**Hand-over after customer visit: teaching rover**

The customer is a university outreach group that teaches planetary robotics in halls and on dry outdoor courses. They need a six-wheel rocker-bogie rover, battery powered and driven over a wireless link. We would build one a year.

What they asked for:
- Any one wheel can stand on a 100 mm block while the other five stay on the floor.
- At least 0.15 m/s on the level, and a steady climb of a 20 degree slope.
- It turns round inside a circle 1.7 m across.
- 1.5 hours of mixed driving on a charge.
- It carries a sensor head on a mast of 1 inch PVC pipe, 33.4 mm across, 1 kg together. The head has its own tilt bracket, so the mast may lean.
- Their instruments bolt to the deck on a 38.1 mm grid of holes that pass 12.7 mm tube. Each hole has #6-32 screws round it on a 19.56 mm circle.
- The presenter stands beside it, so the front controls must face upward by 20 to 30 degrees. They may want a level deck later and would do that change themselves.
- One push on a stop button cuts every motor. The record of how far each wheel has turned must survive that.
- Without the mast it goes on a shelf 850 mm long, 620 mm wide and 480 mm high.
- One person lifts it: 13 kg at most, without the mast and head.

It will meet gravel, grit and short grass, in air up to 25 °C. It stays indoors when it rains.

The maker is a small prototype workshop. One rover a year pays for no moulds or dies, and one person has to assemble it with hand tools.

---

**What the brief asks of the machine**

At the limits the rover weighs 13 + 1 = 14 kg, or 137 N.
- Slope: 137 x sin 20° = 47 N, plus a tenth of the weight for rolling, is 61 N. On a 161 mm tyre that is 61 x 0.0805 / 6 = 0.82 N m a wheel.
- Structure: one wheel takes a whole side's weight, 69 N.
- Steering: a rear wheel carries about 25 N. With friction of 0.8, acting on average 15 mm from the middle of the tyre's contact patch, turning it on the spot takes 0.3 N m.

**Design decisions**

1. **Frame on the customer's own grid.** The deck needs 38.1 mm hole spacing anyway, so I use it throughout. The rockers' long arms, the bogie arms and the legs are 38.1 mm square aluminium channel with 1.6 mm walls and holes every 19.05 mm. Flat bars, 31.75 x 2.5 mm, make the rockers' short arms and the bogies' side members, which lie at 45 degrees. A welded tube frame would need a jig for every pivot, for one rover. With 69 N at the rear wheel, the rocker sees 69 x 190.5 = 13.1 N m. Its weakest holed section has a modulus of about 715 mm³, so the stress is 18 MPa.

2. **Four steered corners.** Skid steering would drag four corner tyres sideways: 0.8 x 4 x 23 N x 0.297 m = 22 N m. The six drives give about 16 N m at their rated torque. So each corner steers ±45 degrees, and the middle wheels stand 76.2 mm further out. With the inner wheels at full lock, the rover sweeps a circle of about 1.47 m.

3. **A planetary stage in each hub.** A 36 mm gearmotor gives 0.4 N m at 95 rpm, half of what the slope needs if the wheel sits on its shaft. A 15-tooth sun, three fixed-axis planets and a 57-tooth ring give 3.8:1. That makes 25 rpm, or 0.21 m/s, and 1.2 N m after losses. A 50 mm bore bearing inboard and a 12 mm one outboard straddle the tyre's middle, so no weight reaches the teeth. A 62-slot disc read in quadrature gives 248 counts a turn, about 2 mm of travel each.

4. **Heat in a plastic hub.** The motor loses 3.8 W at rated torque. At an estimated 9 K/W it runs 34 K over the air, so 59 °C on a 25 °C day. A cut-out on the motor opens at 65 °C, before the PETG softens.

5. **Steering shaft and bearings.** A 25 mm gearmotor gives 0.4 N m, against 0.3 needed. Its gearbox must not carry the leg, so a 6.34 mm shaft runs in two bearings 18 mm apart, and a thrust spacer takes the weight to the lower inner ring. A front wheel stopped by the block takes the push of the other five, 0.8 x 5 x 23 N = 92 N at its axle, 158 mm below that bearing: 14.5 N m, or about 590 MPa in the flatted shaft. Aluminium 6061 would yield, so the shaft is 420 stainless. It has to be hardened, which the model doesn't say yet.

6. **Finding straight ahead.** The steering encoders only count. A post on each leg runs in a track under the printed mount, whose ends are the ±45 degree stops. After switching on, each leg runs to a stop and counts back. A gear and an empty hole are ready for an absolute encoder.

7. **Holding the body: a bar across the deck.** The rockers turn freely on the cross tube, so something must hold the body's pitch. A bevel differential would cut the tube in two and need bearings for each half. A pivoted bar with two links leaves the tube whole. The payload (10 N, taken at the mast's foot, 114 mm forward) and the body (26 N at 19 mm) make 1.6 N m. Over the 57.4 mm link height that is 28 N for the two links together; doubled for bumps, about 30 N a link. A high head on the leaning mast shifts the load backward, so the customer has to give the mast's length before this is settled.

8. **Tilted controls by link length.** A sloping panel on a level body would need a front frame off the grid. Instead, 107.3 mm links hold the whole body 23.1 degrees nose up against the rockers, which themselves sit at 1.7 degrees. The controls face up by 24.8 degrees. For a level deck, the customer shortens the links to 100.5 mm, moves their posts one hole forward and prints two new rocker stops.

9. **Pivots that slide together.** The cross tube, bogie axles and differential stub are ground to 12.69 mm. They pass through 12.7 mm bearings by hand, and no assembly force goes through the balls. Clamp collars hold the rockers, the axles and the stub.

10. **Power and stop.** A 14.8 V, 5.2 Ah battery holds 77 Wh; at an estimated 45 W average it lasts 1.7 hours. The stop button drops a relay that feeds all five two-channel controllers. Their logic and the encoders are fed ahead of it, so the counts survive.

11. **Leads.** Each motor has one six-wire lead, plugged into a keyed socket under the tray. Corner leads run inside the channels and between the flat bars, with slack at each pivot. A tie in each leg beam keeps the wheel's lead off the tyre.

**How it is made**

- Channel: sawn and drilled on the mill. All lengths share one hole pattern.
- Deck, sides, bars and small plates: laser-cut aluminium. Threads and countersinks follow in a jig.
- Bearing blocks, hubs and clamps: milled 6061, with bored seats or slit bores.
- Tubes, shafts and spacers: sawn or turned; running diameters are ground.
- Wheel pieces, mounts, stops and battery cover: printed PETG. No gear cutter or mould is needed, but the teeth need 0.5 mm of backlash.
- Tray: laser-cut acetal, 5 mm, which insulates the boards and takes snap-in sockets.
- Bought: motors, bearings, tyres with foam, rod ends, collars, controllers, computer and battery.

**Assembly and service**

1. Build the six wheel units, gears greased and covered before the spoked face goes on.
2. Press the steering bearings into their blocks on the bench, slide the shaft in, clamp the coupler, and only then tighten the motor plate, so that the motor centres itself. Build each leg with its wheel and clamp it to the shaft.
3. Fit a middle wheel and a front corner to each bogie and a rear corner to each rocker, then join the two by the axle.
4. Build the body with its balancing bar and cross tube, fit the panel from the front and the loaded tray from below.
5. Slide the rockers on with their links, lock the collars, screw the links to the bar and plug in the leads.

The tray comes out downward with its boards and the battery, once the leads to the motors and the panel are unplugged.

**Check against the brief**

- 100 mm block: met by geometry. The worst case is the middle wheel, which turns the bogie about 30 degrees of the 45.8 it has that way. Climbing onto the block is to be tested.
- Speed: met, 0.21 m/s.
- 20 degree slope: met on torque, 1.2 against 0.82 N m; grip, and balance with the mast fitted, to be tested.
- Turning circle: met, about 1.47 m.
- Running time: 1.7 hours by estimate; to be tested.
- Mast and instruments: met for fit. The socket takes the 33.4 mm pipe, which leans back 25 degrees; how steadily it stands is to be tested. The deck has the grid, but the mast, the brackets and the balancing bar take up some of its holes.
- Controls: met, 24.8 degrees. The level-deck change is to be tested.
- Stop and wheel record: met by the circuit on paper; to be tested. The relay, fuses and converter aren't in the model yet.
- Shelf: met, about 755 x 555 x 433 mm.
- Mass: between 11 and 13 kg by estimate, depending on how solid the wheel pieces are printed; to be tested.
- Heat at 25 °C: to be tested.
- Wireless link: the computer has one; range and control software to be tested.
- Gravel, grit and grass: open, see below.

**Weak spots still open**

- The steering coupler slips at about 3 N m, but the gearbox allows 0.8. A hard knock reaches the gears. The coupler must slip below 0.8.
- The middle wheels' wires hang in loose loops to about 80 mm above the floor and can snag on a tall stone. They need a guard or a higher path.
- The passive pivots and steering bearings have no seals, so grit will shorten their life. Sealed ones must replace them.
- A rear leg at full lock passes the body with little more than 1 mm to spare. Tolerances and bending have to be worked out against that.
- There are no brakes. After a stop on the slope, gear friction and rolling resistance alone must hold 47 N; if a sum shows too little, brakes must be added.

design.py (build123d, millimetres) builds the pieces and their assembly, and ends with product, the parts list, where each made piece names the folder of its shop programs. Its other words: bodies: what moves as one, the first standing still; joins: how the copies of a body hold; joints: a tree, each at 0 in the pose drawn; stops: copies that meet at the end of a range; loops: pins that close a linkage; couples: gears, screws, belts and cables; rolls: how it runs on the floor; cables: drawn only; order: each copy with the way it comes from, and how far; show: about six seconds of the product at work; along: threaded on before the wire is fixed; carries: the load of its use; yearly: how many are made in a year; spec: the ratings, loads, sizes and flows of such a product; drives: what moves each axis. Part 1 of 3:

FILE: design.py
"""Six-wheel rocker-bogie pattern channel frame, printed planetary wheel hubs, four steered corners."""
from math import acos, asin, atan, cos, degrees, hypot, pi, radians, sin, sqrt, tan

from build123d import *


# ---------------------------------------------------------------- the 1.5 inch pattern system
GRID = 38.1
PITCH = GRID / 2                    # large holes along a channel; also half a channel's width
WALL = 1.6
INSIDE = PITCH - WALL
TUBE, TUBE_BORE = 12.7, 9
LARGE = 12.9                        # passes 1/2 inch tube
SMALL, PRINTED_SMALL = 3.7, 4       # pass a #6-32 screw, in metal and in printed pieces
HEAD_HOLE = 8                       # passes its head
SCREW, SCREW_PITCH = 3.5, 0.794     # #6-32 UNC
HUB_R = 9.78                        # 0.770 inch hub circle
DIAGONAL = sqrt(0.5)
HUB_SQUARE, WIDE_SQUARE = HUB_R * DIAGONAL, PITCH * DIAGONAL
PLATE_T, BAR_T, BAR_W, TAPPED_T = 2, 2.5, 31.75, 4
LEAD_IN = 0.3

# ---------------------------------------------------------------- body; its origin is the middle of the cross tube
BODY_COLUMNS, TOP_ROWS, SIDE_ROWS = 8, 6, 3
BODY_X = -PITCH                     # the tube passes the fourth hole from the rear
BODY_HALF_W, BODY_HALF_H = TOP_ROWS * PITCH, SIDE_ROWS * PITCH
BODY_FRONT = BODY_X - BODY_COLUMNS * PITCH
TOP = BODY_HALF_H + PLATE_T
BODY_SLOPE = 23.1                   # against the rockers, set by the length of the links
CROSS_TUBE_L = 381
REAR_BRACKET_L, SIDE_NIP = 26, (5.5, 14)            # short enough for a rear leg at full lock to swing past
MAST_AT = (-3 * GRID, -1.5 * GRID)
MAST_D, MAST_BORE, MAST_H = 38, 33.5, 26            # takes 1 inch PVC pipe, 33.4 across
MAST_FOOT_D, MAST_FLOOR = 42, 6
MAST_LUG, MAST_PINCH_X, MAST_PINCHES = 27, 22.5, (10.5, 21)

# ---------------------------------------------------------------- hubs, collars, blocks, bearings
HUB_W, HUB_T, HUB_CORNER = 22, 8, 3
LUG_END, LUG_W, PINCH_X, SLIT = 18.5, 11, 14.5, 1.2
SLIT_END, STEER_SLIT_END = 4, -7.5
COLLAR_D, COLLAR_T, COLLAR_SCREW_X, COLLAR_SEAT, COUNTERBORE = 28.6, 10.3, 10, 3.5, 6.4
BLOCK_W, BLOCK_CORNER = 34, 3.5
PILLOW_T, PILLOW_POCKET, BEARING_RELIEF = 6.35, 4.5, 16.5
R1212 = (12.7, 19.05, 4)            # bore, outside, width
STEER_BEARING, STEER_FLANGE = (6.35, 15.875, 4.98), (17.53, 1.07)       # FR4
PIVOT_SEAT, STEER_SEAT = 19.03, 15.86               # the outer rings are pressed in
SLIDE_FIT = 0.01                    # g6: each shaft or tube goes through its inner rings by hand
PIVOT_D = TUBE - SLIDE_FIT          # cross tube, bogie axles and the differential's stub, in R1212 bearings
B6810, B6801 = (50, 65, 7), (12, 21, 5)
WASHER_D, WASHER_T, END_PLAY = 22, 1.6, 0.1
SPACER_D = 6.35

# ---------------------------------------------------------------- rocker and bogie
SIDE_Y = 155.6                      # middle plane of each rocker
ROCKER_HOLES, ARM_HOLES, BEAM_HOLES, SHORT_HOLES = 11, 4, 5, 3
ROCKER_FRONT, REAR_STEER_X = -4 * PITCH, 10 * PITCH
BAR_HOLES = 5
ARM_L = (BAR_HOLES - 1) * GRID      # short arm of the rocker, 45 degrees down
ARM_SHIM_T, BOGIE_PLAY, BOGIE_GAP = 1, 0.5, 4
ARM_Y = PITCH + ARM_SHIM_T
INNER_BAR_Y = ARM_Y + BAR_T + BOGIE_PLAY
OUTER_BAR_Y = INNER_BAR_Y + BAR_T + BOGIE_GAP
LONG_SPACER_L, RACE_SPACER_L = OUTER_BAR_Y - PITCH, BAR_T + BOGIE_PLAY - END_PLAY
RACE_SPACER_D, RACE_SPACER_HOLE = 14.8, 15.2        # the inner bar holds the spacer in line until the axle is through
BOGIE_BLOCK, INNER_BAR_L = (48, 30), 73.5
AXLE_L, AXLE_HOLE = 88.9, 12.75
BOGIE_UP, BOGIE_DOWN = 3 * GRID * DIAGONAL, GRID * DIAGONAL
FRONT_STEER_X = -BOGIE_UP - (ARM_HOLES + SHORT_HOLES) * PITCH
MIDDLE_X = BOGIE_DOWN + (ARM_HOLES - 1) * PITCH
PIVOT = (ROCKER_FRONT - ARM_L * DIAGONAL, -ARM_L * DIAGONAL)
CONNECTOR, SCREW_PLATE_D, POST_THREAD = (23, 34), 26.4, 9
ARM_POSTS = [(x, k * y) for x, y in ((2 * GRID + HUB_SQUARE, HUB_SQUARE), (3 * GRID, HUB_R)) for k in (-1, 1)]
BOGIE_RANGE = (-45.8, 44.2)         # its stops: the lower channel meets an arm post; the tie's spacers meet the arm bars
ROCKER_RANGE = (-20, 20.9)          # when one rocker is at one end, the differential holds the other at the other end
STOP_PADS, STOP_BLOCK_T = (38, 55), 23              # from the cross tube, along the rocker's lower edge
STOP_SCREWS = [(-WIDE_SQUARE, -GRID - WIDE_SQUARE), *[(GRID + s * WIDE_SQUARE, WIDE_SQUARE - GRID) for s in (-1, 1)]]       # holes of the side plate

# ---------------------------------------------------------------- differential
DIFF_X, STUB_L, DIFF_WASHERS, DIFF_RANGE = 2 * GRID, 50.8, 3, 8.8
STUB_HOLE = 13.7                    # the top plate clears the stub by 0.5 and shuts the upper bearing in
DIFF_HUB_Z = TOP + PILLOW_T + END_PLAY + DIFF_WASHERS * WASHER_T
SADDLE_Z = DIFF_HUB_Z + HUB_T
CLAMP_T, CLAMP_BASE, CLAMP_BORE_Z, CLAMP_R, CLAMP_LUG, CLAMP_PINCH = 6.35, (35, 9), 14, 10.5, 14, 10.3
DIFF_BAR_Z = SADDLE_Z + BAR_T + CLAMP_BORE_Z
LINK_Y, BALL_D, BALL_W, NOSE_D, ROD_END_L = 144.6, 9.5, 7, 6.4, 24
DIFF_BAR_L, BAR_CONE, BAR_THREAD = 2 * LINK_Y - BALL_W, 5, 11
LINK_L = DIFF_X * cos(radians(BODY_SLOPE)) + DIFF_BAR_Z * sin(radians(BODY_SLOPE))
LINK_Z = DIFF_BAR_Z * cos(radians(BODY_SLOPE)) - DIFF_X * sin(radians(BODY_SLOPE))
POST_L, POST_FLAT, POST_HOLE_DOWN = 48, 4.5, 8
LINK_ROD_L, ROD_END_THREAD, LINK_SPACER_BORE = 72, 10, 4.2
LINK_SPACER_L = round(SIDE_Y - POST_FLAT - LINK_Y - BALL_W / 2, 2)

# ---------------------------------------------------------------- steering; z = 0 is the middle of the steering channel
MOTOR_PLATE_T, STEER_MOTOR_HOLES, STEER_BOSS = 4, 17, 7     # face of a 25 mm gearmotor
COUNTERSINK, FLOAT_HOLE = 6.8, 4.2                  # the plate floats until the coupler has centred the motor
STEER_FACE = -INSIDE + MOTOR_PLATE_T
STEER_MOTOR_L, STEER_FLAT = 56, 1.5
STANDOFF_L, STEER_BLOCK_T, BOSS_D, BOSS_H = 25.4, 12.7, 21, 8
BLOCK_TOP = -PITCH - STANDOFF_L
BLOCK_BOTTOM = BLOCK_TOP - STEER_BLOCK_T
LEG_TOP, LEG_OFFSET = -72, 2 * GRID
SHAFT_D, SHAFT_L, SHAFT_FLAT = 6.35, 44.45, 2.7
JOURNAL_D = SHAFT_D - SLIDE_FIT
MOTOR_SHAFT_D, RACE_D, RACE_BORE = 4, 8.4, 6.4
DISTANCE_D, DISTANCE_NOSE = 15.4, 1                 # the block's bore holds the sleeve in line until the shaft is through
DISTANCE_L = round(STEER_BLOCK_T + BOSS_H - 2 * (STEER_BEARING[2] - STEER_FLANGE[1]), 2)
COUPLER_D, COUPLER_L, COUPLER_SPLIT, COUPLER_NOSE = 20, 15.7, 8.6, 0.8
COUPLER_SCREW_X, COUPLER_SCREWS, COUPLER_SEAT = 6, (4.6, 12.2), 5
STEER_LOCK, STOP_POST_R, STOP_POST_L, STOP_POST_PLAY = 45, 1.5 * PITCH, 9.5, 0.4
STEER_GEAR = (0.8, 48, 4)           # module, teeth, width; meant for the absolute encoder, so it drives nothing
THRUST_L = round(BLOCK_BOTTOM - STEER_FLANGE[1] - LEG_TOP - HUB_T, 2)
MOUNT_DECK, MOUNT_LOBE, MOUNT_RIBBED, MOUNT_H = 3.2, 7, 17, 29
MOUNT_HALF_W, MOUNT_BACK, MOUNT_SHOULDER, MOUNT_TIP, MOUNT_POCKET = 26, -25, 12, 36, 17.6
MOUNT_SCREWS, MOUNT_THREAD = [(-14.3, 0), (14.3, 0)], 6.5

# ---------------------------------------------------------------- wheel; z is its axle, outboard, and y points up the stem
TYRE_R, LUG_H, TYRE_WALL, TREAD_PITCHES = 80.5, 3, 2.5, 18
CROWN_ANGLE, SHOULDER_R = 26, 20
RIM_R, BEAD_R, RIM_FACE, BEAD_Z = 47, 44, 43, 38.6
RIM_BORE_R, RIM_WALL, RIM_SCREW_R, PILOT_PLAY = 37.5, 2.4, 40.8, 0.15
RIM_HOLE, RIM_COUNTERBORE = 3.5, 6.2                # pass a 2.9 screw and its head; the pilot centres the rim, not the screws
SPOKES, SPOKE_W, SPOKE_T, RIM_OPENING_R, WHEEL_HUB_R = 8, 7.5, 7, 35.5, 13.5
STEM, STEM_W = 84.5, 34.8           # axle to the top hole of the leg
HOUSING_D, HOUSING_END, FLANGE_R, FLANGE_Z = 50, -108, 33, (-56.9, -44.5)
DRIVE_D, DRIVE_L, DRIVE_BOSS, DRIVE_HOLES_R, DRIVE_FACE = 36, 89, 22, 14, -7      # 36 mm planetary gearmotor
DRIVE_SHAFT, DRIVE_FLAT = 8, 3
CUT_OUT, CUT_OUT_AT = (15, 7, 3.5), (-2.5, -10.7)       # on the motor's end plate
PUSH_FIT, STUB_PIN_L = 0.2, 20      # play of a printed seat; length of the outer bearing's steel stub
MODULE, SUN, PLANET, RING, PLANETS, BACKLASH, GEAR_W = 1.25, 15, 21, 57, 3, 0.5, 12
PLANET_R = MODULE * (SUN + PLANET) / 2
CARRIER_T, COVER_T, GEAR_PLAY, POST_R, PIN_D, PIN_L = 7, 6, 0.5, 21.6, 5, 22
PEG, SPIGOT, CARRIER_THREAD = (5, 3), (7.6, 1.6), 14    # they centre the carrier on the housing, and the cover on the carrier
RING_TIP_R, LIP_L, LIP_GAP = MODULE * (RING / 2 - 1), 2, 0.5        # greased gap between cover and barrel, which keeps grit out
CARRIER_TOP = DRIVE_FACE + CARRIER_T
COVER_Z = CARRIER_TOP + GEAR_W + 2 * GEAR_PLAY
PIN_Z = DRIVE_FACE + 1
INNER_BEARING_Z, OUTER_BEARING_Z, HEAD_SINK = -41.4, 31, 2.4
DISC_Z, SLEEVE_PLAY = INNER_BEARING_Z + B6810[2], 0.4
ENCODER_R, ENCODER_SLOTS, ENCODER_SCREW_ANGLE, BOARD_T = 32, 62, 30, 1.6
FORK_H, DISC_GAP = 5.7, 3.2         # from the board; the disc clears the screws' heads by 1 with the wheel's end play taken up
ENCODER_BOARD = (27.6, 36.6, 38)    # inner and outer radius, half angle
ENCODER_HOLE, ENCODER_PADS = 2.4, [(-6, 33.1), (-6, 30.1), (6, 30.1), (6, 33.1)]        # ground, 5 V, B, A
PILOT_HOLE = {2.2: 1.9, 2.9: 2.5, 3.5: 3.0}         # for thread-forming screws
CORNER_DROP = -LEG_TOP + 3 * PITCH + STEM

# ---------------------------------------------------------------- electrics, in the body's frame
TRAY_L, TRAY_W, TRAY_T = 6 * GRID, 216, 5
TRAY_X, TRAY_TOP, BOARD_LIFT = BODY_FRONT + TRAY_L / 2, -BODY_HALF_H, 5
BRACKET_Y = BODY_HALF_W - PITCH
UPPER_BRACKETS, LOWER_BRACKETS = (-4 * GRID, 3 * GRID), (-4 * GRID, GRID)
CONTROLLER, CONTROLLER_HOLES = (48, 42), (41, 35)
CONTROLLERS = [(-107, 1), (-7, 1), (-7, -1), (-57, -1), (-107, -1)]        # x, side
CONTROLLER_Y = 85
COMPUTER_AT, COMPUTER_HOLES, COMPUTER_HOLES_Y = (-54, 0), (49, 58), -10
USB_PORT, USB_PLUG = (-1, 43.5, BOARD_T + 4), (12, 12, 4.5)         # mouth of the computer's lower port; USB type A
POWER_AT, POWER_BOARD, POWER_HOLES, POWER_HOLE = (-126, 0), (112, 80), (104, 72), 2.7
POWER_PLUGS = {"battery": (-46, 2), "switch": (-10, 2), "stop": (48, 5), "meter": (-16, -20), "5 V": (46, -21), "bridge": (-39, -34), "charge": (-48, -12),
               **{f"motor {k}": (-36 + 18 * k, 33) for k in range(5)}, **{f"serial {k}": (-24 + 16 * k, -34) for k in range(5)}}
BATTERY, BATTERY_AT, BATTERY_SCREWS, COVER_WALL = (70, 74, 38), (17, 0), (56, 82), 2
BUSH_HOLE, BUSH_L = 10, 8
SOCKET, SOCKET_HOLE, SOCKET_DEPTH, SOCKET_NOSE, PLUG_END = 12, 12.2, 14, 5.5, 14.5      # six-way, 3 mm pitch; it snaps into a wall as thick as the tray
SOCKET_ROW, SOCKET_PITCH = (-5, 54), 15
TRAY_SOCKETS = {(side, k): (SOCKET_ROW[0] + k * SOCKET_PITCH, side * SOCKET_ROW[1]) for side in (-1, 1) for k in range(-2, 3)}
TIE_X, TIE_W = 5 * PITCH, 2.5       # from the steering axis
TIED_AT = 2.25                      # from a flange to the middle of a lead that is tied to it
PANEL_W, PANEL_DEPTH, PANEL_T, PANEL_CORNER = 222, 34, 2.5, 4
STOP_Y, STOP_HOLE, SWITCH_Y, SOCKET_Y, METER_HOLES, METER_WINDOW = 46, 22.3, -48, 72, 42, (31, 15)

BOGIE_PITCH = atan((BOGIE_UP - CORNER_DROP + BOGIE_DOWN + STEM) / (FRONT_STEER_X - MIDDLE_X))
AXLE_DROP = MIDDLE_X * sin(BOGIE_PITCH) + (BOGIE_DOWN + STEM) * cos(BOGIE_PITCH)
REAR_WHEEL = (REAR_STEER_X - PIVOT[0], -CORNER_DROP - PIVOT[1])
ROCKER_PITCH = asin(AXLE_DROP / hypot(*REAR_WHEEL)) + atan(REAR_WHEEL[1] / REAR_WHEEL[0])
ROCKER = Pos(0, 0, TYRE_R + REAR_STEER_X * sin(ROCKER_PITCH) + CORNER_DROP * cos(ROCKER_PITCH)) * Rot(0, degrees(ROCKER_PITCH), 0)
BOGIE = ROCKER * Pos(PIVOT[0], 0, PIVOT[1]) * Rot(0, degrees(BOGIE_PITCH - ROCKER_PITCH), 0)
BODY = ROCKER * Rot(0, BODY_SLOPE, 0)

ON_FLOOR = (Align.CENTER, Align.CENTER, Align.MIN)
HANGING = (Align.CENTER, Align.CENTER, Align.MAX)
CUT = Mode.SUBTRACT


# ================================================================ hole patterns and sketches
def polar(r, angle):
    return r * cos(radians(angle)), r * sin(radians(angle))


def circle_of(r, count, start=0):
    return [polar(r, start + 360 * k / count) for k in range(count)]


def corners(a, b=None):
    return [(i * a, j * (b or a)) for i, j in ((1, 1), (-1, 1), (-1, -1), (1, -1))]


def around(centres, offsets):
    return sorted({(round(x + u, 3), round(y + v, 3)) for x, y in centres for u, v in offsets})


def channel_holes(count, end=PITCH):
    """Large and small holes of one face of a channel. Neighbours share the small hole between them."""
    large = [(k * PITCH, 0) for k in range(count)]
    small = around(large, [(0, HUB_R), (0, -HUB_R), *corners(HUB_SQUARE), *corners(WIDE_SQUARE)])
    small += [(-HUB_R, 0), *[(x + PITCH / 2, 0) for x, _ in large[:-1]], (large[-1][0] + HUB_R, 0)]
    return {LARGE: large, SMALL: [(x, y) for x, y in small if -end < x < large[-1][0] + end]}


def plate_holes(rows):
    large = [((2 * i + 1 - BODY_COLUMNS) * PITCH, (2 * j + 1 - rows) * PITCH) for i in range(BODY_COLUMNS) for j in range(rows)]
    small = around(large, circle_of(HUB_R, 8) + circle_of(PITCH, 8) + corners(PITCH))
    return {LARGE: large, SMALL: [(x, y) for x, y in small if abs(x) < BODY_COLUMNS * PITCH - 1 and abs(y) < rows * PITCH - 1]}


def top_plate_holes():
    holes, pivot = plate_holes(TOP_ROWS), (DIFF_X - BODY_X, 0)
    small = [p for p in holes[SMALL] if hypot(p[0] - pivot[0], p[1]) > HUB_R]
    return {LARGE: holes[LARGE], STUB_HOLE: [pivot], SMALL: small + around([pivot], corners(WIDE_SQUARE))}


def side_plate_holes():
    holes, corner = plate_holes(SIDE_ROWS), (BODY_COLUMNS * PITCH, -BODY_HALF_H)
    return {**holes, SMALL: [p for p in holes[SMALL] if hypot(p[0] - corner[0], p[1] - corner[1]) > HUB_R]}


def bar_holes(steps):
    large = [(k * GRID, 0) for k in steps]
    return {LARGE: large, SMALL: around(large, circle_of(HUB_R, 8))}


def arm_bar_holes():
    return {**bar_holes(range(1, BAR_HOLES)), AXLE_HOLE: [(0, 0)]}


def outer_bar_holes():
    holes = bar_holes((-3, -2, -1, 1))
    return {**holes, SMALL: holes[SMALL] + [(-PITCH, 0), (PITCH, 0)], BEARING_RELIEF: [(0, 0)]}


def inner_bar_holes():
    holes = bar_holes((-1,))
    return {**holes, SMALL: holes[SMALL] + [(-PITCH, 0)], RACE_SPACER_HOLE: [(0, 0)]}


def board_screws():
    return (around([(x, s * CONTROLLER_Y) for x, s in CONTROLLERS], corners(*(v / 2 for v in CONTROLLER_HOLES)))
            + around([(COMPUTER_AT[0], COMPUTER_HOLES_Y)], corners(*(v / 2 for v in COMPUTER_HOLES)))
            + around([POWER_AT], corners(POWER_HOLES[1] / 2, POWER_HOLES[0] / 2)))


def tray_holes():
    brackets = [(x, s * BRACKET_Y) for x in LOWER_BRACKETS for s in (-1, 1)]
    return {SMALL: around(brackets, corners(HUB_SQUARE)[::2]) + around([BATTERY_AT], corners(*(v / 2 for v in BATTERY_SCREWS))),
            HEAD_HOLE: around(brackets, corners(HUB_SQUARE)[1::2]), 2.5: board_screws()}


def holes_sketch(holes):
    return Sketch([Face(Wire.make_circle(d / 2, Plane((x, y, 0)))) for d, points in holes.items() for x, y in points])


def pierced(outline, holes):
    """The face of a flat piece: its outline with the holes as inner wires."""
    return Face(outline.face().outer_wire(), [Wire.make_circle(d / 2, Plane((x, y, 0))) for d, points in holes.items() for x, y in points])


def teeth_sketch(module, teeth, thinning, root=1.25, tip=1.0):
    """Involute teeth of 20 degrees, one centred on +x; each flank is an arc through three points of the involute."""
    pitch_r = module * teeth / 2
    base_r, root_r, tip_r = pitch_r * cos(radians(20)), pitch_r - root * module, pitch_r + tip * module
    involute = lambda r: tan(acos(base_r / r)) - acos(base_r / r)
    half = lambda r: degrees((pi * module / 2 - thinning) / (2 * pitch_r) + involute(pitch_r) - involute(max(r, base_r)))
    start_r = max(base_r, root_r)
    flank, edges = (start_r, (start_r + tip_r) / 2, tip_r), []
    for k in range(teeth):
        a, step = 360 * k / teeth, 360 / teeth
        for way in (-1, 1):
            edges.append(Edge.make_three_point_arc(*(polar(r, a + way * half(r)) for r in flank)))
            if start_r > root_r:
                edges.append(Edge.make_line(polar(root_r, a + way * half(root_r)), polar(start_r, a + way * half(root_r))))
        edges.append(Edge.make_three_point_arc(*(polar(tip_r, a + way * half(tip_r)) for way in (-1, 0, 1))))
        edges.append(Edge.make_three_point_arc(*(polar(root_r, a + b) for b in (half(root_r), step / 2, step - half(root_r)))))
    face = Face(Wire(edges))
    return face if face.normal_at().Z > 0 else -face


def turned_sketch(profile):
    """A half section from (r, z) points, to revolve about z."""
    return Plane.XZ * Face(Wire.make_polygon(profile))


def d_sketch(d, flat):
    with BuildSketch() as s:
        Circle(d / 2)
        with Locations((flat, 0)):
            Rectangle(d, d, align=(Align.MIN, Align.CENTER), mode=CUT)
    return s.sketch


def flat_piece(outline, holes, thickness):
    with BuildPart() as p:
        extrude(pierced(outline, holes), thickness, dir=(0, 0, 1), clean=False)
    return p.part


def turned_piece(profile):
    with BuildPart() as p:
        revolve(turned_sketch(profile), Axis.Z)
    return p.part


def sleeve_profile(d, bore, length, edge=LEAD_IN):
    return [(bore / 2, 0), (d / 2 - edge, 0), (d / 2, edge), (d / 2, length - edge), (d / 2 - edge, length), (bore / 2, length)]


def ring(d, bore, length):
    return turned_piece([(bore / 2, 0), (d / 2, 0), (d / 2, length), (bore / 2, length)])


# ================================================================ channels, plates and bars
def channel(count, end=PITCH):
    """Pattern channel along x, first hole at the origin, web on top; end: its length beyond the first and the last hole."""
    holes = holes_sketch(channel_holes(count, end))
    with BuildPart() as p:
        with BuildSketch(Plane.YZ.offset(-end)):
            Rectangle(GRID, GRID)
            with Locations((0, -WALL)):
                Rectangle(2 * INSIDE, GRID, mode=CUT)
        extrude(amount=(count - 1) * PITCH + 2 * end)
        extrude(Plane.XY.offset(INSIDE - 1) * holes, WALL + 2, mode=CUT)
        extrude(Plane.XZ.offset(-GRID) * holes, 2 * GRID, mode=CUT)
    return p.part


def make_rocker_channel():
    return channel(ROCKER_HOLES)


def make_leg_beam():
    return channel(BEAM_HOLES)


def make_bogie_channel():
    return channel(ARM_HOLES)


def make_short_channel():
    return channel(SHORT_HOLES)


def make_channel_bracket():
    return channel(1)


def make_rear_bracket():
    return channel(1, REAR_BRACKET_L / 2)


def make_top_plate():
    return flat_piece(Rectangle(BODY_COLUMNS * GRID, TOP_ROWS * GRID), top_plate_holes(), PLATE_T)


def make_side_plate():
    x, y = BODY_COLUMNS * PITCH, BODY_HALF_H
    return flat_piece(Polygon((-x, -y), (x - SIDE_NIP[0], -y), (x, SIDE_NIP[1] - y), (x, y), (-x, y), align=None), side_plate_holes(), PLATE_T)


def make_arm_bar():
    return flat_piece(SlotCenterPoint((ARM_L / 2, 0), (0, 0), BAR_W), arm_bar_holes(), BAR_T)


def make_outer_bar():
    return flat_piece(SlotCenterPoint((-GRID, 0), (GRID, 0), BAR_W), outer_bar_holes(), BAR_T)


def make_inner_bar():
    return flat_piece(Pos(INNER_BAR_L / 2 - 3 * PITCH, 0) * RectangleRounded(INNER_BAR_L, BAR_W, 1), inner_bar_holes(), BAR_T)


def make_arm_shim():
    return flat_piece(Circle(BAR_W / 2), {LARGE: [(0, 0)], SMALL: corners(HUB_SQUARE)}, ARM_SHIM_T)


def make_screw_plate():
    return flat_piece(Circle(SCREW_PLATE_D / 2), {LARGE: [(0, 0)], SCREW: corners(HUB_SQUARE)}, TAPPED_T)


def make_connector_plate():
    with BuildSketch() as outline:
        RectangleRounded(*CONNECTOR, 2)
        with Locations((-PITCH, 0), (PITCH, 0)):
            Circle(12.5, mode=CUT)
    return flat_piece(outline.sketch, {SCREW: corners(PITCH - WIDE_SQUARE, WIDE_SQUARE)}, TAPPED_T)


def make_saddle_plate():
    return flat_piece(RectangleRounded(GRID, GRID, 2), {LARGE: [(0, 0)], SMALL: corners(HUB_SQUARE) + corners(WIDE_SQUARE)}, BAR_T)


def make_backing_plate():       # takes the leg's moment from the steering hub to the channel's flanges
    return flat_piece(block_sketch(), {SMALL: corners(HUB_SQUARE)}, BAR_T)


def make_motor_plate():
    with BuildPart() as p:
        extrude(pierced(block_sketch(), {STEER_BOSS + 0.2: [(0, 0)], FLOAT_HOLE: corners(WIDE_SQUARE)}), MOTOR_PLATE_T)
        with Locations(Rot(180, 0, 0)), GridLocations(STEER_MOTOR_HOLES, 0, 2, 1):
            CounterSinkHole(1.7, COUNTERSINK / 2, counter_sink_angle=90)
    return p.part


# ================================================================ blocks, hubs and collars
def block_sketch():
    with BuildSketch() as s:
        RectangleRounded(BLOCK_W, BLOCK_W, BLOCK_CORNER)
    return s.sketch


def seat_profile(d, top, depth):
    """A bore with a lead-in at its mouth, as a half section."""
    return [(0, top), (d / 2 + LEAD_IN, top), (d / 2, top - LEAD_IN), (d / 2, top - depth), (0, top - depth)]


def pillow_block(screw_hole):
    with BuildPart() as p:
        extrude(pierced(block_sketch(), {BEARING_RELIEF: [(0, 0)], screw_hole: corners(WIDE_SQUARE)}), PILLOW_T)
        revolve(turned_sketch(seat_profile(PIVOT_SEAT, PILLOW_T, PILLOW_POCKET)), Axis.Z, mode=CUT)
    return p.part


def make_pillow_block():
    return pillow_block(SCREW)


def make_top_bearing_block():
    return pillow_block(SMALL)


def make_steering_block():      # its boss sets the two bearings 18 apart
    top = STEER_BLOCK_T + BOSS_H
    with BuildPart() as p:
        extrude(pierced(block_sketch(), {SMALL: corners(WIDE_SQUARE)}), STEER_BLOCK_T)
        Cylinder(BOSS_D / 2, top, align=ON_FLOOR)
        revolve(turned_sketch(seat_profile(STEER_SEAT, top, top)), Axis.Z, mode=CUT)
        Cone(STEER_SEAT / 2 + LEAD_IN, STEER_SEAT / 2, LEAD_IN, align=ON_FLOOR, mode=CUT)
        with Locations((0, 0, STEER_BLOCK_T)), Locations(*MOUNT_SCREWS):
            Cylinder(2.5 / 2, MOUNT_THREAD, align=HANGING, mode=CUT)
            Cylinder(2.05 / 2, MOUNT_THREAD + 0.8, align=HANGING, mode=CUT)
    return p.part


def make_bogie_block():
    with BuildPart() as p:
        with BuildSketch():
            RectangleRounded(*BOGIE_BLOCK, BLOCK_CORNER)
            with GridLocations(GRID, 0, 2, 1):
                Circle(SCREW / 2, mode=CUT)
        extrude(amount=BOGIE_GAP)
        revolve(turned_sketch(seat_profile(PIVOT_SEAT, BOGIE_GAP, BOGIE_GAP)), Axis.Z, mode=CUT)
    return p.part


def lug_roots(sketch):
    return ShapeList(v for v in sketch.vertices() if abs(abs(v.Y) - LUG_W / 2) < 1e-3).sort_by(Axis.X)[:2]


def hub_sketch():
    with BuildSketch() as s:
        RectangleRounded(HUB_W, HUB_W, HUB_CORNER)
        with Locations((LUG_END / 2, 0)):
            Rectangle(LUG_END, LUG_W)
        fillet(s.vertices().group_by(Axis.X)[-1], 1)
        fillet(lug_roots(s), 2.2)
    return s.sketch


def clamping_hub(bore, slit_from):
    with BuildPart() as p:
        extrude(pierced(hub_sketch(), {SCREW: corners(HUB_SQUARE)}), HUB_T)
        revolve(turned_sketch(seat_profile(bore, HUB_T, HUB_T)), Axis.Z, mode=CUT)
        with Locations((slit_from, 0, 0)):
            Box(GRID, SLIT, GRID, align=(Align.MIN, Align.CENTER, Align.CENTER), mode=CUT)
        revolve(pinch_sketch(PINCH_X, HUB_T / 2, LUG_W / 2), Axis((PINCH_X, 0, HUB_T / 2), (0, 1, 0)), mode=CUT)
    return p.part


def pinch_sketch(x, z, seat=PITCH):
    """Half section of a pinch screw's hole along y: counterbored beyond the seat, clear on -y, tapped on +y."""
    head = [(COUNTERBORE / 2, -PITCH), (COUNTERBORE / 2, -seat)] if seat < PITCH else []
    points = [(0, -PITCH), *head, (SMALL / 2, -seat), (SMALL / 2, 0), (SCREW / 2, 0), (SCREW / 2, PITCH), (0, PITCH)]
    return Face(Wire.make_polygon([(x + r, y, z) for r, y in points]))


def make_tube_hub():
    return clamping_hub(TUBE, SLIT_END)


def make_steering_hub():
    return clamping_hub(SHAFT_D, STEER_SLIT_END)


def bar_clamp_sketch():
    """Bore at the origin, foot toward -x, lug toward +x."""
    with BuildSketch() as s:
        Circle(CLAMP_R)
        with Locations((CLAMP_BASE[1] / 2 - CLAMP_BORE_Z, 0)):
            RectangleRounded(CLAMP_BASE[1], CLAMP_BASE[0], 1)
        with Locations((CLAMP_LUG / 2, 0)):
            RectangleRounded(CLAMP_LUG, 2 * CLAMP_R, 1)
        Rectangle(CLAMP_BORE_Z, 2 * CLAMP_R)
        fillet([v for v in s.vertices() if abs(abs(v.Y) - CLAMP_R) < 1e-3 and abs(v.X - CLAMP_BASE[1] + CLAMP_BORE_Z) < 1e-3], 3.5)
    return s.sketch


def make_bar_clamp():
    with BuildPart() as p:
        extrude(bar_clamp_sketch(), CLAMP_T)
        revolve(turned_sketch(seat_profile(TUBE, CLAMP_T, CLAMP_T)), Axis.Z, mode=CUT)
        Box(GRID, SLIT, GRID, align=(Align.MIN, Align.CENTER, Align.CENTER), mode=CUT)
        revolve(pinch_sketch(CLAMP_PINCH, CLAMP_T / 2), Axis((CLAMP_PINCH, 0, CLAMP_T / 2), (0, 1, 0)), mode=CUT)
        with Locations(*[Pos(-CLAMP_BORE_Z, s * WIDE_SQUARE, CLAMP_T / 2) * Rot(0, 90, 0) for s in (-1, 1)]):
            Cylinder(SCREW / 2, CLAMP_BORE_Z, align=ON_FLOOR, mode=CUT)
    return p.part


def mast_sketch(d):
    with BuildSketch() as s:
        Circle(d / 2)
        with Locations((MAST_LUG / 2, 0)):
            RectangleRounded(MAST_LUG, LUG_W, 1)
        fillet(lug_roots(s), 4.2)
    return s.sketch


def make_mast_socket():
    with BuildPart() as p:
        extrude(mast_sketch(MAST_D), MAST_H)
        extrude(mast_sketch(MAST_FOOT_D), MAST_FLOOR)
        revolve(turned_sketch(seat_profile(MAST_BORE, MAST_H, MAST_H - MAST_FLOOR)), Axis.Z, mode=CUT)
        extrude(holes_sketch({LARGE: [(0, 0)], SCREW: corners(HUB_SQUARE)}), MAST_FLOOR, mode=CUT)
        Box(GRID, SLIT, 2 * GRID, align=(Align.MIN, Align.CENTER, Align.CENTER), mode=CUT)
        for z in MAST_PINCHES:
            revolve(pinch_sketch(MAST_PINCH_X, z, LUG_W / 2), Axis((MAST_PINCH_X, 0, z), (0, 1, 0)), mode=CUT)
    return p.part


# ================================================================ tubes, shafts and spacers
def tube(length):
    return turned_piece(sleeve_profile(PIVOT_D, TUBE_BORE, length))


def make_cross_tube():
    return tube(CROSS_TUBE_L)


def make_bogie_axle():
    return tube(AXLE_L)


def make_differential_stub():
    return tube(STUB_L)


def make_long_spacer():
    return ring(SPACER_D, SMALL, LONG_SPACER_L)


def make_race_spacer():
    bore, r, length = AXLE_HOLE / 2, RACE_SPACER_D / 2, RACE_SPACER_L
    return turned_piece([(bore + LEAD_IN, 0), (r, 0), (r, length), (bore + LEAD_IN, length), (bore, length - LEAD_IN), (bore, LEAD_IN)])


def tapped_ends(r, length, thread, core, depth):
    """Half section from the axis out and back, for a rod that is tapped at both ends; r: its outline."""
    end = [(0, depth + 3 + 0.3 * core), (core / 2, depth + 3), (core / 2, depth), (thread / 2, depth), (thread / 2, 0), *r]
    return end + [(x, length - z) for x, z in reversed(end)]


def make_arm_post():
    return turned_piece(tapped_ends([(SPACER_D / 2, 0)], 2 * ARM_Y, SCREW, 2.7, POST_THREAD))


def make_differential_bar():
    return turned_piece(tapped_ends([(NOSE_D / 2, 0), (TUBE / 2, BAR_CONE)], DIFF_BAR_L, 4, 3.3, BAR_THREAD))


def make_link_post():
    with BuildPart() as p:
        revolve(turned_sketch(sleeve_profile(TUBE, 0, POST_L)), Axis.Z)
        with Locations((POST_FLAT, 0, POST_L - 2 * POST_HOLE_DOWN)):
            Box(TUBE, TUBE, GRID, align=(Align.MIN, Align.CENTER, Align.MIN), mode=CUT)
        with Locations((0, 0, POST_L - POST_HOLE_DOWN)):
            Cylinder(2, GRID, rotation=(0, 90, 0), mode=CUT)
    return p.part


def make_link_spacer():
    return ring(SPACER_D, LINK_SPACER_BORE, LINK_SPACER_L)


def make_steering_shaft():
    with BuildPart() as p:
        revolve(turned_sketch(sleeve_profile(JOURNAL_D, 0, SHAFT_L)), Axis.Z)
        with Locations((SHAFT_FLAT, 0, 0)):
            Box(SHAFT_D, SHAFT_D, SHAFT_L, align=(Align.MIN, Align.CENTER, Align.MIN), mode=CUT)
    return p.part


def make_coupler():
    """It clamps both shafts without play and holds about 3 N m. Its nose bears on the inner ring."""
    shaft, motor, r = SHAFT_D / 2, MOTOR_SHAFT_D / 2, COUPLER_D / 2
    with BuildPart() as p:
        revolve(turned_sketch([(shaft, 0), (RACE_D / 2, 0), (RACE_D / 2, COUPLER_NOSE), (r, COUPLER_NOSE), (r, COUPLER_L), (motor + LEAD_IN, COUPLER_L),
                               (motor, COUPLER_L - LEAD_IN), (motor, COUPLER_SPLIT), (shaft, COUPLER_SPLIT)]), Axis.Z)
        with Locations((STEER_SLIT_END, 0, 0)):
            Box(GRID, SLIT, GRID, align=(Align.MIN, Align.CENTER, Align.CENTER), mode=CUT)
        with Locations((COUPLER_SCREW_X - COUNTERBORE / 2, -COUPLER_SEAT, 0)):
            Box(r, r, COUPLER_L, align=(Align.MIN, Align.MAX, Align.MIN), mode=CUT)
        for z in COUPLER_SCREWS:
            revolve(pinch_sketch(COUPLER_SCREW_X, z), Axis((COUPLER_SCREW_X, 0, z), (0, 1, 0)), mode=CUT)
    return p.part


def thrust_spacer_profile():
    """It centres the gear, holds it down, and bears on the inner ring only."""
    gear = STEER_GEAR[2]
    return [(RACE_BORE / 2, 0), (6.25, 0), (6.25, gear), (7.5, gear), (7.5, gear + 1), (RACE_D / 2, gear + 1), (RACE_D / 2, THRUST_L), (RACE_BORE / 2, THRUST_L)]


def make_thrust_spacer():
    return turned_piece(thrust_spacer_profile())


def make_distance_sleeve():     # between the inner rings of a steering block, which only its noses touch
    bore = RACE_BORE / 2
    end = [(bore, LEAD_IN), (bore + LEAD_IN, 0), (RACE_D / 2, 0), (RACE_D / 2, DISTANCE_NOSE), (DISTANCE_D / 2, DISTANCE_NOSE)]
    return turned_piece(end + [(r, DISTANCE_L - z) for r, z in reversed(end)])


# ================================================================ printed stops and steering pieces
def rocker_edge(along, angle):
    """A point of the rocker's lower edge in the body's x and z, with the rocker turned by angle."""
    return (Rot(0, 0, BODY_SLOPE - angle) * Pos(along, -PITCH)).position


def make_rocker_stop():     # on the side plate, under the rocker, which meets one of its two pads at each end of its range
    near, far = STOP_PADS
    with BuildPart() as p:
        with BuildSketch() as outline:
            Polygon(rocker_edge(far, ROCKER_RANGE[1]), rocker_edge(near, ROCKER_RANGE[1]), (11, -20), rocker_edge(-near, ROCKER_RANGE[0]),
                    rocker_edge(-far, ROCKER_RANGE[0]), (-22, -BODY_HALF_H), (5, -BODY_HALF_H), (58, -33), align=None)
            fillet(outline.vertices(), 2)
        extrude(amount=STOP_BLOCK_T)
        extrude(holes_sketch({PILOT_HOLE[3.5]: STOP_SCREWS, HEAD_HOLE: [(GRID - HUB_SQUARE, HUB_SQUARE - GRID)]}), STOP_BLOCK_T, mode=CUT)
    return p.part


def make_steering_mount():
    """Deck at z = 0, hanging down; +y is outboard. The hole in the tip is for an absolute encoder, which isn't fitted."""
    end = STEER_LOCK - degrees(STOP_POST_PLAY / STOP_POST_R)
    with BuildSketch() as plan:
        half = [(11.5, MOUNT_BACK + 3), (13, -19), (MOUNT_POCKET, -19), (MOUNT_POCKET, MOUNT_BACK), (MOUNT_HALF_W, MOUNT_BACK), (MOUNT_HALF_W, MOUNT_SHOULDER)]
        Polygon(*half, (0, MOUNT_TIP), *[(-x, y) for x, y in reversed(half)], (0, MOUNT_BACK - 1), align=None)
        fillet(plan.vertices().sort_by(Axis.Y)[-1], 11)
        fillet(plan.vertices().sort_by(Axis.Y)[0], 25)
        fillet([v for v in plan.vertices() if abs(v.X) > MOUNT_HALF_W - 0.1], 2.5)
    with BuildPart() as p:
        extrude(plan.sketch, MOUNT_H, dir=(0, 0, -1))
        chamfer(p.faces().sort_by(Axis.Z)[-1].edges(), 0.8)
        flutes = [polar(-MOUNT_BACK, 9.5 * k - 90) for k in range(-2, 3)] + [(s * 21, MOUNT_BACK - 0.5) for s in (-1, 1)]
        extrude(holes_sketch({3: flutes}), -MOUNT_H, mode=CUT)
        with Locations((0, 0, -MOUNT_DECK)):
            Box(2 * MOUNT_POCKET, 2 * MOUNT_POCKET, MOUNT_H, align=HANGING, mode=CUT)
        with Locations((0, 0, -MOUNT_LOBE)):
            Box(2 * MOUNT_POCKET, GRID, MOUNT_H, align=(Align.CENTER, Align.MIN, Align.MAX), mode=CUT)
            with Locations((0, 0, MOUNT_LOBE - MOUNT_RIBBED)):
                Box(2 * MOUNT_POCKET, 2 * GRID, MOUNT_H, align=HANGING, mode=CUT)
                Cylinder(20.8, MOUNT_H, align=HANGING, mode=CUT)
        with Locations(*[(s * (MOUNT_POCKET - 2.3), -PITCH, -MOUNT_DECK) for s in (-1, 1)]):
            Box(4.6, 6, MOUNT_H, align=HANGING, mode=CUT)
        extrude(holes_sketch({BOSS_D + 0.8: [(0, 0)], SPACER_D + 0.45: corners(WIDE_SQUARE), 3: MOUNT_SCREWS, 7: [(0, 23)]}), -MOUNT_H, mode=CUT)
        with BuildSketch(Plane.XY.offset(LEG_TOP + STOP_POST_L + 1 - BLOCK_TOP - MOUNT_DECK)):      # track of the leg's post; its ends are the stops
            SlotArc(Edge.make_three_point_arc(*(polar(STOP_POST_R, k * end - 90) for k in (-1, 0, 1))), SPACER_D + 2 * STOP_POST_PLAY)
        extrude(amount=-MOUNT_H, mode=CUT)
    return p.part


def make_steering_gear():
    module, teeth, width = STEER_GEAR
    return flat_piece(teeth_sketch(module, teeth, 0), {TUBE: [(0, 0)], PRINTED_SMALL: corners(HUB_SQUARE)}, width)


# ================================================================ printed wheel pieces
POST_ANGLE, PEG_ANGLE = 60, 30
CARRIER_POSTS, PLANET_PINS = circle_of(POST_R, PLANETS, POST_ANGLE), circle_of(PLANET_R, PLANETS)
DRIVE_SCREWS, FACE_SCREWS, RIM_SCREWS = circle_of(DRIVE_HOLES_R, 4, 15), circle_of(RIM_SCREW_R, 4, 45), circle_of(RIM_SCREW_R, 6)
ENCODER_SCREWS = [polar(ENCODER_R, 90 + s * ENCODER_SCREW_ANGLE) for s in (-1, 1)]
LEG_SCREWS = [(STEM - GRID - WIDE_SQUARE, WIDE_SQUARE), (STEM - WIDE_SQUARE, -WIDE_SQUARE)]       # up the stem, along the axle
WIRE_EXIT, STEM_BORE, STEM_TOP = 44, 18, STEM + 7


def peg(d, height):
    return turned_piece([(0, 0), (d / 2, 0), (d / 2, height - 0.5), (d / 2 - 0.5, height), (0, height)])


def peg_seat(d, height):
    """A short radial slot for a peg: three of them centre a piece and can't bind. It has a lead-in, and a sloping roof so that it prints."""
    width = d + PUSH_FIT
    with BuildPart() as p:
        with BuildSketch():
            SlotCenterToCenter(1, width)
        extrude(amount=height)
        extrude(p.faces().sort_by(Axis.Z)[-1], amount=width / 2 - 1.8, taper=45)
        with BuildSketch():
            SlotCenterToCenter(1, width + 2 * LEAD_IN)
        extrude(amount=2 * LEAD_IN, taper=45)
    return p.part


def housing(middle):
    """Motor cup, stem and spindle in one. A corner's stem enters the leg; a middle one reaches the web of its channel."""
    top, locator = STEM + INSIDE if middle else STEM_TOP, peg(*PEG)
    with BuildPart() as p:
        r, seat = HOUSING_D / 2, (B6810[0] - PUSH_FIT) / 2
        revolve(turned_sketch([(0, HOUSING_END), (r - 0.6, HOUSING_END), (r, HOUSING_END + 0.6), (r, FLANGE_Z[0]), (r + 2, FLANGE_Z[0]), (r + 2, INNER_BEARING_Z),
                               (seat, INNER_BEARING_Z), (seat, DRIVE_FACE - 0.6), (seat - 0.6, DRIVE_FACE), (0, DRIVE_FACE)]), Axis.Z)
        with BuildSketch(Plane.XY.offset(FLANGE_Z[0])):
            Circle(FLANGE_R)
            Polygon(polar(FLANGE_R, 20), (STEM_W / 2, FLANGE_R), (-STEM_W / 2, FLANGE_R), polar(FLANGE_R, 160), align=None)
            Rectangle(STEM_W, FLANGE_R + 3, align=(Align.CENTER, Align.MIN))
        extrude(amount=FLANGE_Z[1] - FLANGE_Z[0])
        with BuildSketch(Plane.XZ.offset(-top)):
            with Locations((0, -LEG_OFFSET)):
                RectangleRounded(STEM_W, STEM_W, 1)
        extrude(amount=top)
        with Locations((0, 0, FLANGE_Z[0])):
            Box(STEM_W, FLANGE_R + 3, 4, align=(Align.CENTER, Align.MIN, Align.MAX))
        with Locations((0, 0, DRIVE_FACE)):             # room for the motor, and a groove for the wires
            Cylinder(DRIVE_D / 2 + 0.2, DRIVE_FACE - HOUSING_END - 3, align=HANGING, mode=CUT)
            Box(6, 22.4, DRIVE_FACE - HOUSING_END - 3, align=(Align.CENTER, Align.MIN, Align.MAX), mode=CUT)
            with Locations(*CARRIER_POSTS):
                Cylinder(PILOT_HOLE[3.5] / 2, CARRIER_THREAD, align=HANGING, mode=CUT)
            with PolarLocations(POST_R, PLANETS, PEG_ANGLE):
                add(locator)
        with BuildSketch(Plane.XZ), Locations((0, -LEG_OFFSET)):        # way up the stem, pointed so that it prints lying
            Circle(STEM_BORE / 2)
            Rectangle(STEM_BORE / 2, STEM_BORE / 2, rotation=45, align=(Align.MIN, Align.MIN))
        extrude(amount=TRAY_T - top, mode=CUT)
        if middle:
            with Locations((0, WIRE_EXIT, -LEG_OFFSET)):
                Cylinder(BUSH_HOLE / 2, STEM_W, align=HANGING, mode=CUT)
            with Locations(*[Pos(x, top, z - LEG_OFFSET) * Rot(-90, 0, 0) for x, z in corners(WIDE_SQUARE)]):
                Cylinder(PILOT_HOLE[3.5] / 2, 10, align=HANGING, mode=CUT)
        else:
            with BuildSketch(Plane.XZ.offset(-top)), Locations((0, -LEG_OFFSET)):       # for the lead's socket
                RectangleRounded(SOCKET_HOLE, SOCKET_HOLE, 1)
            extrude(amount=TRAY_T + 1, mode=CUT)
            with Locations(*[Pos(s * STEM_W / 2, y, z - LEG_OFFSET) * Rot(0, 90 * s, 0) for y, z in LEG_SCREWS for s in (-1, 1)]):
                Cylinder(PILOT_HOLE[3.5] / 2, 10, align=HANGING, mode=CUT)
    return p.part


def make_corner_housing():
    return housing(False)


def make_middle_housing():
    return housing(True)


def make_bearing_sleeve():
    return ring(HOUSING_D + 4.2, HOUSING_D + 0.4, DRIVE_FACE - DISC_Z - SLEEVE_PLAY)


def make_carrier():
    boss, spigot, seat = DRIVE_BOSS / 2 + 0.1, peg(*SPIGOT), peg_seat(*PEG)
    with BuildPart() as p:
        revolve(turned_sketch([(boss, DRIVE_FACE), (ENCODER_BOARD[1], DRIVE_FACE), (ENCODER_BOARD[1], CARRIER_TOP), (boss - 3, CARRIER_TOP),
                               (boss - 3, DRIVE_FACE + 5.2), (boss, DRIVE_FACE + 2.2)]), Axis.Z)
        with BuildSketch(Plane.XY.offset(CARRIER_TOP)), PolarLocations(POST_R + 1.5, PLANETS, POST_ANGLE):
            SlotCenterToCenter(3, 11)
        extrude(amount=COVER_Z - CARRIER_TOP)
        with Locations((0, 0, COVER_Z)), Locations(*CARRIER_POSTS):
            add(spigot)
        with Locations((0, 0, DRIVE_FACE)), PolarLocations(POST_R, PLANETS, PEG_ANGLE):
            add(seat, mode=CUT)
        extrude(Pos(0, 0, DRIVE_FACE) * holes_sketch({PRINTED_SMALL: CARRIER_POSTS}), GRID, mode=CUT)
        extrude(Pos(0, 0, PIN_Z) * holes_sketch({PIN_D + PUSH_FIT: PLANET_PINS}), CARRIER_T, mode=CUT)
        extrude(Pos(0, 0, DRIVE_FACE) * holes_sketch({PILOT_HOLE[2.2]: ENCODER_SCREWS}), CARRIER_T, mode=CUT)
        with Locations((0, 0, CARRIER_TOP)), Locations(*DRIVE_SCREWS):
            CounterBoreHole(1.7, 3.1, HEAD_SINK, CARRIER_T)
        with Locations((0, DRIVE_D / 2, DRIVE_FACE)):           # way of the encoder's wires
            Box(9, ENCODER_BOARD[1], 3.5, align=(Align.CENTER, Align.MIN, Align.MIN), mode=CUT)
            with Locations((0, ENCODER_BOARD[0] - DRIVE_D / 2, 0)):
                Box(24, ENCODER_BOARD[1], 3.5, align=(Align.CENTER, Align.MIN, Align.MIN), mode=CUT)
    return p.part

def make_carrier_cover():
    r, floor = (B6801[0] + PUSH_FIT) / 2, OUTER_BEARING_Z + B6801[2] - STUB_PIN_L
    rim, flare, top, seat = RING_TIP_R - LIP_GAP, 2.6, COVER_Z + COVER_T, peg_seat(*SPIGOT)
    with BuildPart() as p:
        revolve(turned_sketch([(0, COVER_Z), (rim - 0.4, COVER_Z), (rim, COVER_Z + 0.4), (rim, top - flare - 0.6), (rim + flare, top - 0.6), (rim + flare, top), (14, top),
                               (r + 3, OUTER_BEARING_Z - 3), (r + 1.3, OUTER_BEARING_Z - 1), (r + 1.3, OUTER_BEARING_Z), (r, OUTER_BEARING_Z), (r, floor), (0, floor)]), Axis.Z)
        extrude(Pos(0, 0, COVER_Z) * holes_sketch({PRINTED_SMALL: CARRIER_POSTS}), COVER_T, mode=CUT)
        extrude(Pos(0, 0, COVER_Z) * holes_sketch({PIN_D + 0.4: PLANET_PINS}), PIN_Z + PIN_L - COVER_Z + 0.4, mode=CUT)
        with Locations((0, 0, COVER_Z)):
            Cylinder(DRIVE_SHAFT / 2 + 0.8, 1, align=ON_FLOOR, mode=CUT)
            with PolarLocations(POST_R, PLANETS, POST_ANGLE):
                add(seat, mode=CUT)
    return p.part


def make_sun_gear():
    with BuildPart() as p:
        extrude(teeth_sketch(MODULE, SUN, BACKLASH / 2), GEAR_W)
        Cylinder(7, 5, align=HANGING)
        extrude(d_sketch(DRIVE_SHAFT + PUSH_FIT, DRIVE_FLAT + PUSH_FIT / 4), GRID, both=True, mode=CUT)
    return p.part


def make_planet_gear():
    return flat_piece(teeth_sketch(MODULE, PLANET, BACKLASH / 2), {PIN_D + 0.3: [(0, 0)]}, GEAR_W)


def make_rim_barrel():      # with the ring gear
    wall, tip, seat = BEAD_R - RIM_WALL, RING_TIP_R, BEAD_Z - 10
    ramp = wall - RIM_BORE_R
    with BuildPart() as p:
        revolve(turned_sketch([(RIM_BORE_R, -BEAD_Z), (BEAD_R - 0.6, -BEAD_Z), (BEAD_R, 0.6 - BEAD_Z), (BEAD_R, BEAD_Z - 0.6), (BEAD_R - 0.6, BEAD_Z), (RIM_BORE_R, BEAD_Z),
                               (RIM_BORE_R, seat), (wall, seat - ramp), (wall, COVER_Z + LIP_L + wall - tip), (tip, COVER_Z + LIP_L), (tip, CARRIER_TOP + GEAR_PLAY),
                               (wall, CARRIER_TOP + GEAR_PLAY), (wall, ramp - seat), (RIM_BORE_R, -seat)]), Axis.Z)
        extrude(Pos(0, 0, CARRIER_TOP) * teeth_sketch(MODULE, RING, -BACKLASH / 2, root=1.1, tip=1.25), COVER_Z - CARRIER_TOP, mode=CUT)
        for s, screws in ((-1, RIM_SCREWS), (1, FACE_SCREWS)):
            extrude(Pos(0, 0, s * BEAD_Z) * holes_sketch({PILOT_HOLE[2.9]: screws}), -s * 9, mode=CUT)
    return p.part


def make_spoked_face():
    pilot, seat = RIM_BORE_R - PILOT_PLAY, (B6801[1] + PUSH_FIT) / 2
    with BuildPart() as p:
        revolve(turned_sketch([(RIM_OPENING_R, RIM_FACE - SPOKE_T), (pilot - 0.4, RIM_FACE - SPOKE_T), (pilot, RIM_FACE - SPOKE_T + 0.4), (pilot, BEAD_Z), (RIM_R, BEAD_Z),
                               (RIM_R, RIM_FACE - 0.6), (RIM_R - 0.6, RIM_FACE), (RIM_OPENING_R, RIM_FACE)]), Axis.Z)
        with Locations((0, 0, RIM_FACE)):
            with PolarLocations(0, SPOKES):
                Box(RIM_OPENING_R + 0.5, SPOKE_W, SPOKE_T, align=(Align.MIN, Align.CENTER, Align.MAX))
            Cylinder(WHEEL_HUB_R, RIM_FACE - OUTER_BEARING_Z, align=HANGING)
            with Locations(*FACE_SCREWS):
                CounterBoreHole(RIM_HOLE / 2, RIM_COUNTERBORE / 2, HEAD_SINK, SPOKE_T)
        top = OUTER_BEARING_Z + B6801[2]
        revolve(turned_sketch([(0, OUTER_BEARING_Z), (seat + 0.4, OUTER_BEARING_Z), (seat, OUTER_BEARING_Z + 0.4), (seat, top), (8.8, top), (8.8, top + 1.5),
                               (3.5, top + 1.5), (3.5, RIM_FACE), (0, RIM_FACE)]), Axis.Z, mode=CUT)
    return p.part


def make_inner_rim():
    pilot, seat = RIM_BORE_R - PILOT_PLAY, (B6810[1] + PUSH_FIT) / 2
    with BuildPart() as p:
        revolve(turned_sketch([(seat - 1.6, -RIM_FACE), (RIM_R - 0.6, -RIM_FACE), (RIM_R, 0.6 - RIM_FACE), (RIM_R, -BEAD_Z), (pilot, -BEAD_Z), (pilot, DISC_Z + 1.2),
                               (pilot - 0.4, DISC_Z + 1.6), (seat + 2.8, DISC_Z + 1.6), (seat + 2.8, DISC_Z), (seat + 0.4, DISC_Z), (seat, DISC_Z - 0.4),
                               (seat, INNER_BEARING_Z), (seat - 1.6, INNER_BEARING_Z)]), Axis.Z)
        with Locations(Rot(180, 0, 0) * Pos(0, 0, RIM_FACE)), Locations(*RIM_SCREWS):
            CounterBoreHole(RIM_HOLE / 2, RIM_COUNTERBORE / 2, HEAD_SINK, SPOKE_T)
    return p.part


def make_encoder_disc():    # its slotted rim runs through the infrared fork
    top, r = DRIVE_FACE - BOARD_T - DISC_GAP, B6810[1] / 2 + 2.7
    with BuildPart() as p:
        revolve(turned_sketch([(ENCODER_R - 1, DISC_Z), (r, DISC_Z), (r, DISC_Z + 1.6), (ENCODER_R + 0.7, DISC_Z + 1.6), (ENCODER_R + 0.7, top),
                               (ENCODER_R - 0.7, top), (ENCODER_R - 0.7, DISC_Z + 1.6), (ENCODER_R - 1, DISC_Z + 1.6)]), Axis.Z)
        with Locations((0, 0, top)), PolarLocations(ENCODER_R, ENCODER_SLOTS):
            Box(4, pi * ENCODER_R / ENCODER_SLOTS, 3, align=HANGING, mode=CUT)
    return p.part


def encoder_board_sketch():
    inner, outer, half = ENCODER_BOARD
    with BuildSketch() as s:
        with BuildLine():
            for r in (inner, outer):
                CenterArc((0, 0), r, 90 - half, 2 * half)
            for way in (-1, 1):
                Line(polar(inner, 90 + way * half), polar(outer, 90 + way * half))
        make_face()
    return s.sketch


def make_encoder_board():
    return flat_piece(encoder_board_sketch(), {ENCODER_HOLE: ENCODER_SCREWS}, BOARD_T)


# ================================================================ tyre
def tyre_sketch(inset, bead):
    """Half section: ball-shaped crown, round shoulders, sidewalls and beads; inset from the tops of the lugs."""
    spot = lambda r, angle: Vector(polar(r, angle)[0], 0, polar(r, angle)[1])
    crown = [spot(TYRE_R - inset, k * CROWN_ANGLE) for k in (-1, 0, 1)]
    shoulder = [spot(TYRE_R - SHOULDER_R, CROWN_ANGLE) + spot(SHOULDER_R - inset, angle) for angle in (CROWN_ANGLE, 60, 100)]
    foot = [Vector(RIM_R + 0.3, 0, bead), Vector(BEAD_R, 0, bead)]
    half = [Edge.make_three_point_arc(*shoulder), Edge.make_line(shoulder[-1], foot[0]), Edge.make_line(*foot)]
    return Face(Wire([Edge.make_three_point_arc(*crown), *half, *(e.mirror(Plane.XY) for e in half), Edge.make_line(foot[1], (BEAD_R, 0, -bead))]))


ARROW_LUG = [(-13, -2), (-5, -6), (0, -11), (7, -11.5), (9, -6), (6, 0), (9, 6), (7, 11.5), (0, 11), (-5, 6), (-13, 2)]
ARROW_RECESS = [(-6, 0), (3, -5), (1.5, 0), (3, 5)]
MIDDLE_LUG = [(-11, -8), (-6, -9.5), (0, -4), (8, -4.5), (11, 1), (5, 8), (0, 7), (-2, 1), (-10, -3)]
SHOULDER_LUG = [(-6, -6), (2, -7), (5.5, -1), (4.5, 8), (-3, 8), (-2.5, 0)]


def lug_plane(r, z, tilt, turn):
    return Plane(Rot(0, 0, turn) * Plane((r, 0, z), (0, 1, 0), (cos(radians(tilt)), 0, sin(radians(tilt)))).location)


def make_tyre():
    step = 360 / TREAD_PITCHES
    with BuildPart() as pitch:
        with BuildSketch(lug_plane(TYRE_R, 0, 0, 0)):
            Polygon(*reversed(ARROW_LUG), align=None)
            Polygon(*ARROW_RECESS, align=None, mode=CUT)
        extrude(amount=6, both=True)
        Cylinder(TYRE_R, GRID, rotation=(0, 0, 180), mode=Mode.INTERSECT)
        for s in (-1, 1):
            for lug, r, z, tilt, turn in ((MIDDLE_LUG, 74.2, 21, 15.5, step / 2), (SHOULDER_LUG, 67, 37.5, 42, 0)):
                extrude(lug_plane(r, s * z, s * tilt, turn) * Face(Wire.make_polygon([(u, s * v) for u, v in lug])), 3, both=True)
    with BuildPart() as p:
        revolve(tyre_sketch(LUG_H, BEAD_Z), Axis.Z)
        with PolarLocations(0, TREAD_PITCHES):
            add(pitch.part)
        revolve(tyre_sketch(LUG_H + TYRE_WALL, BEAD_Z - 5), Axis.Z, mode=CUT)
    return p.part


def make_foam_insert():
    with BuildPart() as p:
        revolve(tyre_sketch(LUG_H + TYRE_WALL + 0.1, BEAD_Z - 5.1), Axis.Z)
    return p.part


# ================================================================ tray, panel and battery cover
def tray_sketch():
    with BuildSketch() as s:
        with Locations((TRAY_X, 0)):
            RectangleRounded(TRAY_L, TRAY_W, 4)
        with Locations(*[(x, k * CONTROLLER_Y) for x, k in CONTROLLERS], POWER_AT, COMPUTER_AT):      # air to the boards
            Circle(12, mode=CUT)
        with Locations(*TRAY_SOCKETS.values()):
            RectangleRounded(SOCKET_HOLE, SOCKET_HOLE, 1, mode=CUT)
    return s.sketch


def make_tray():
    with BuildPart() as p:
        extrude(tray_sketch(), TRAY_T)
        extrude(holes_sketch(tray_holes()), TRAY_T, mode=CUT)
    return p.part


def panel_holes():
    return {STOP_HOLE: [(0, STOP_Y)], 12.3: [(0, SWITCH_Y)], 8.2: [(0, SOCKET_Y)], 2.5: [(0, s * METER_HOLES / 2) for s in (-1, 1)]}


def panel_screws():
    """In each flange, as (from the face, along the panel)."""
    return around([(PITCH, s * BRACKET_Y) for s in (-1, 1)], corners(HUB_SQUARE)[1::2])
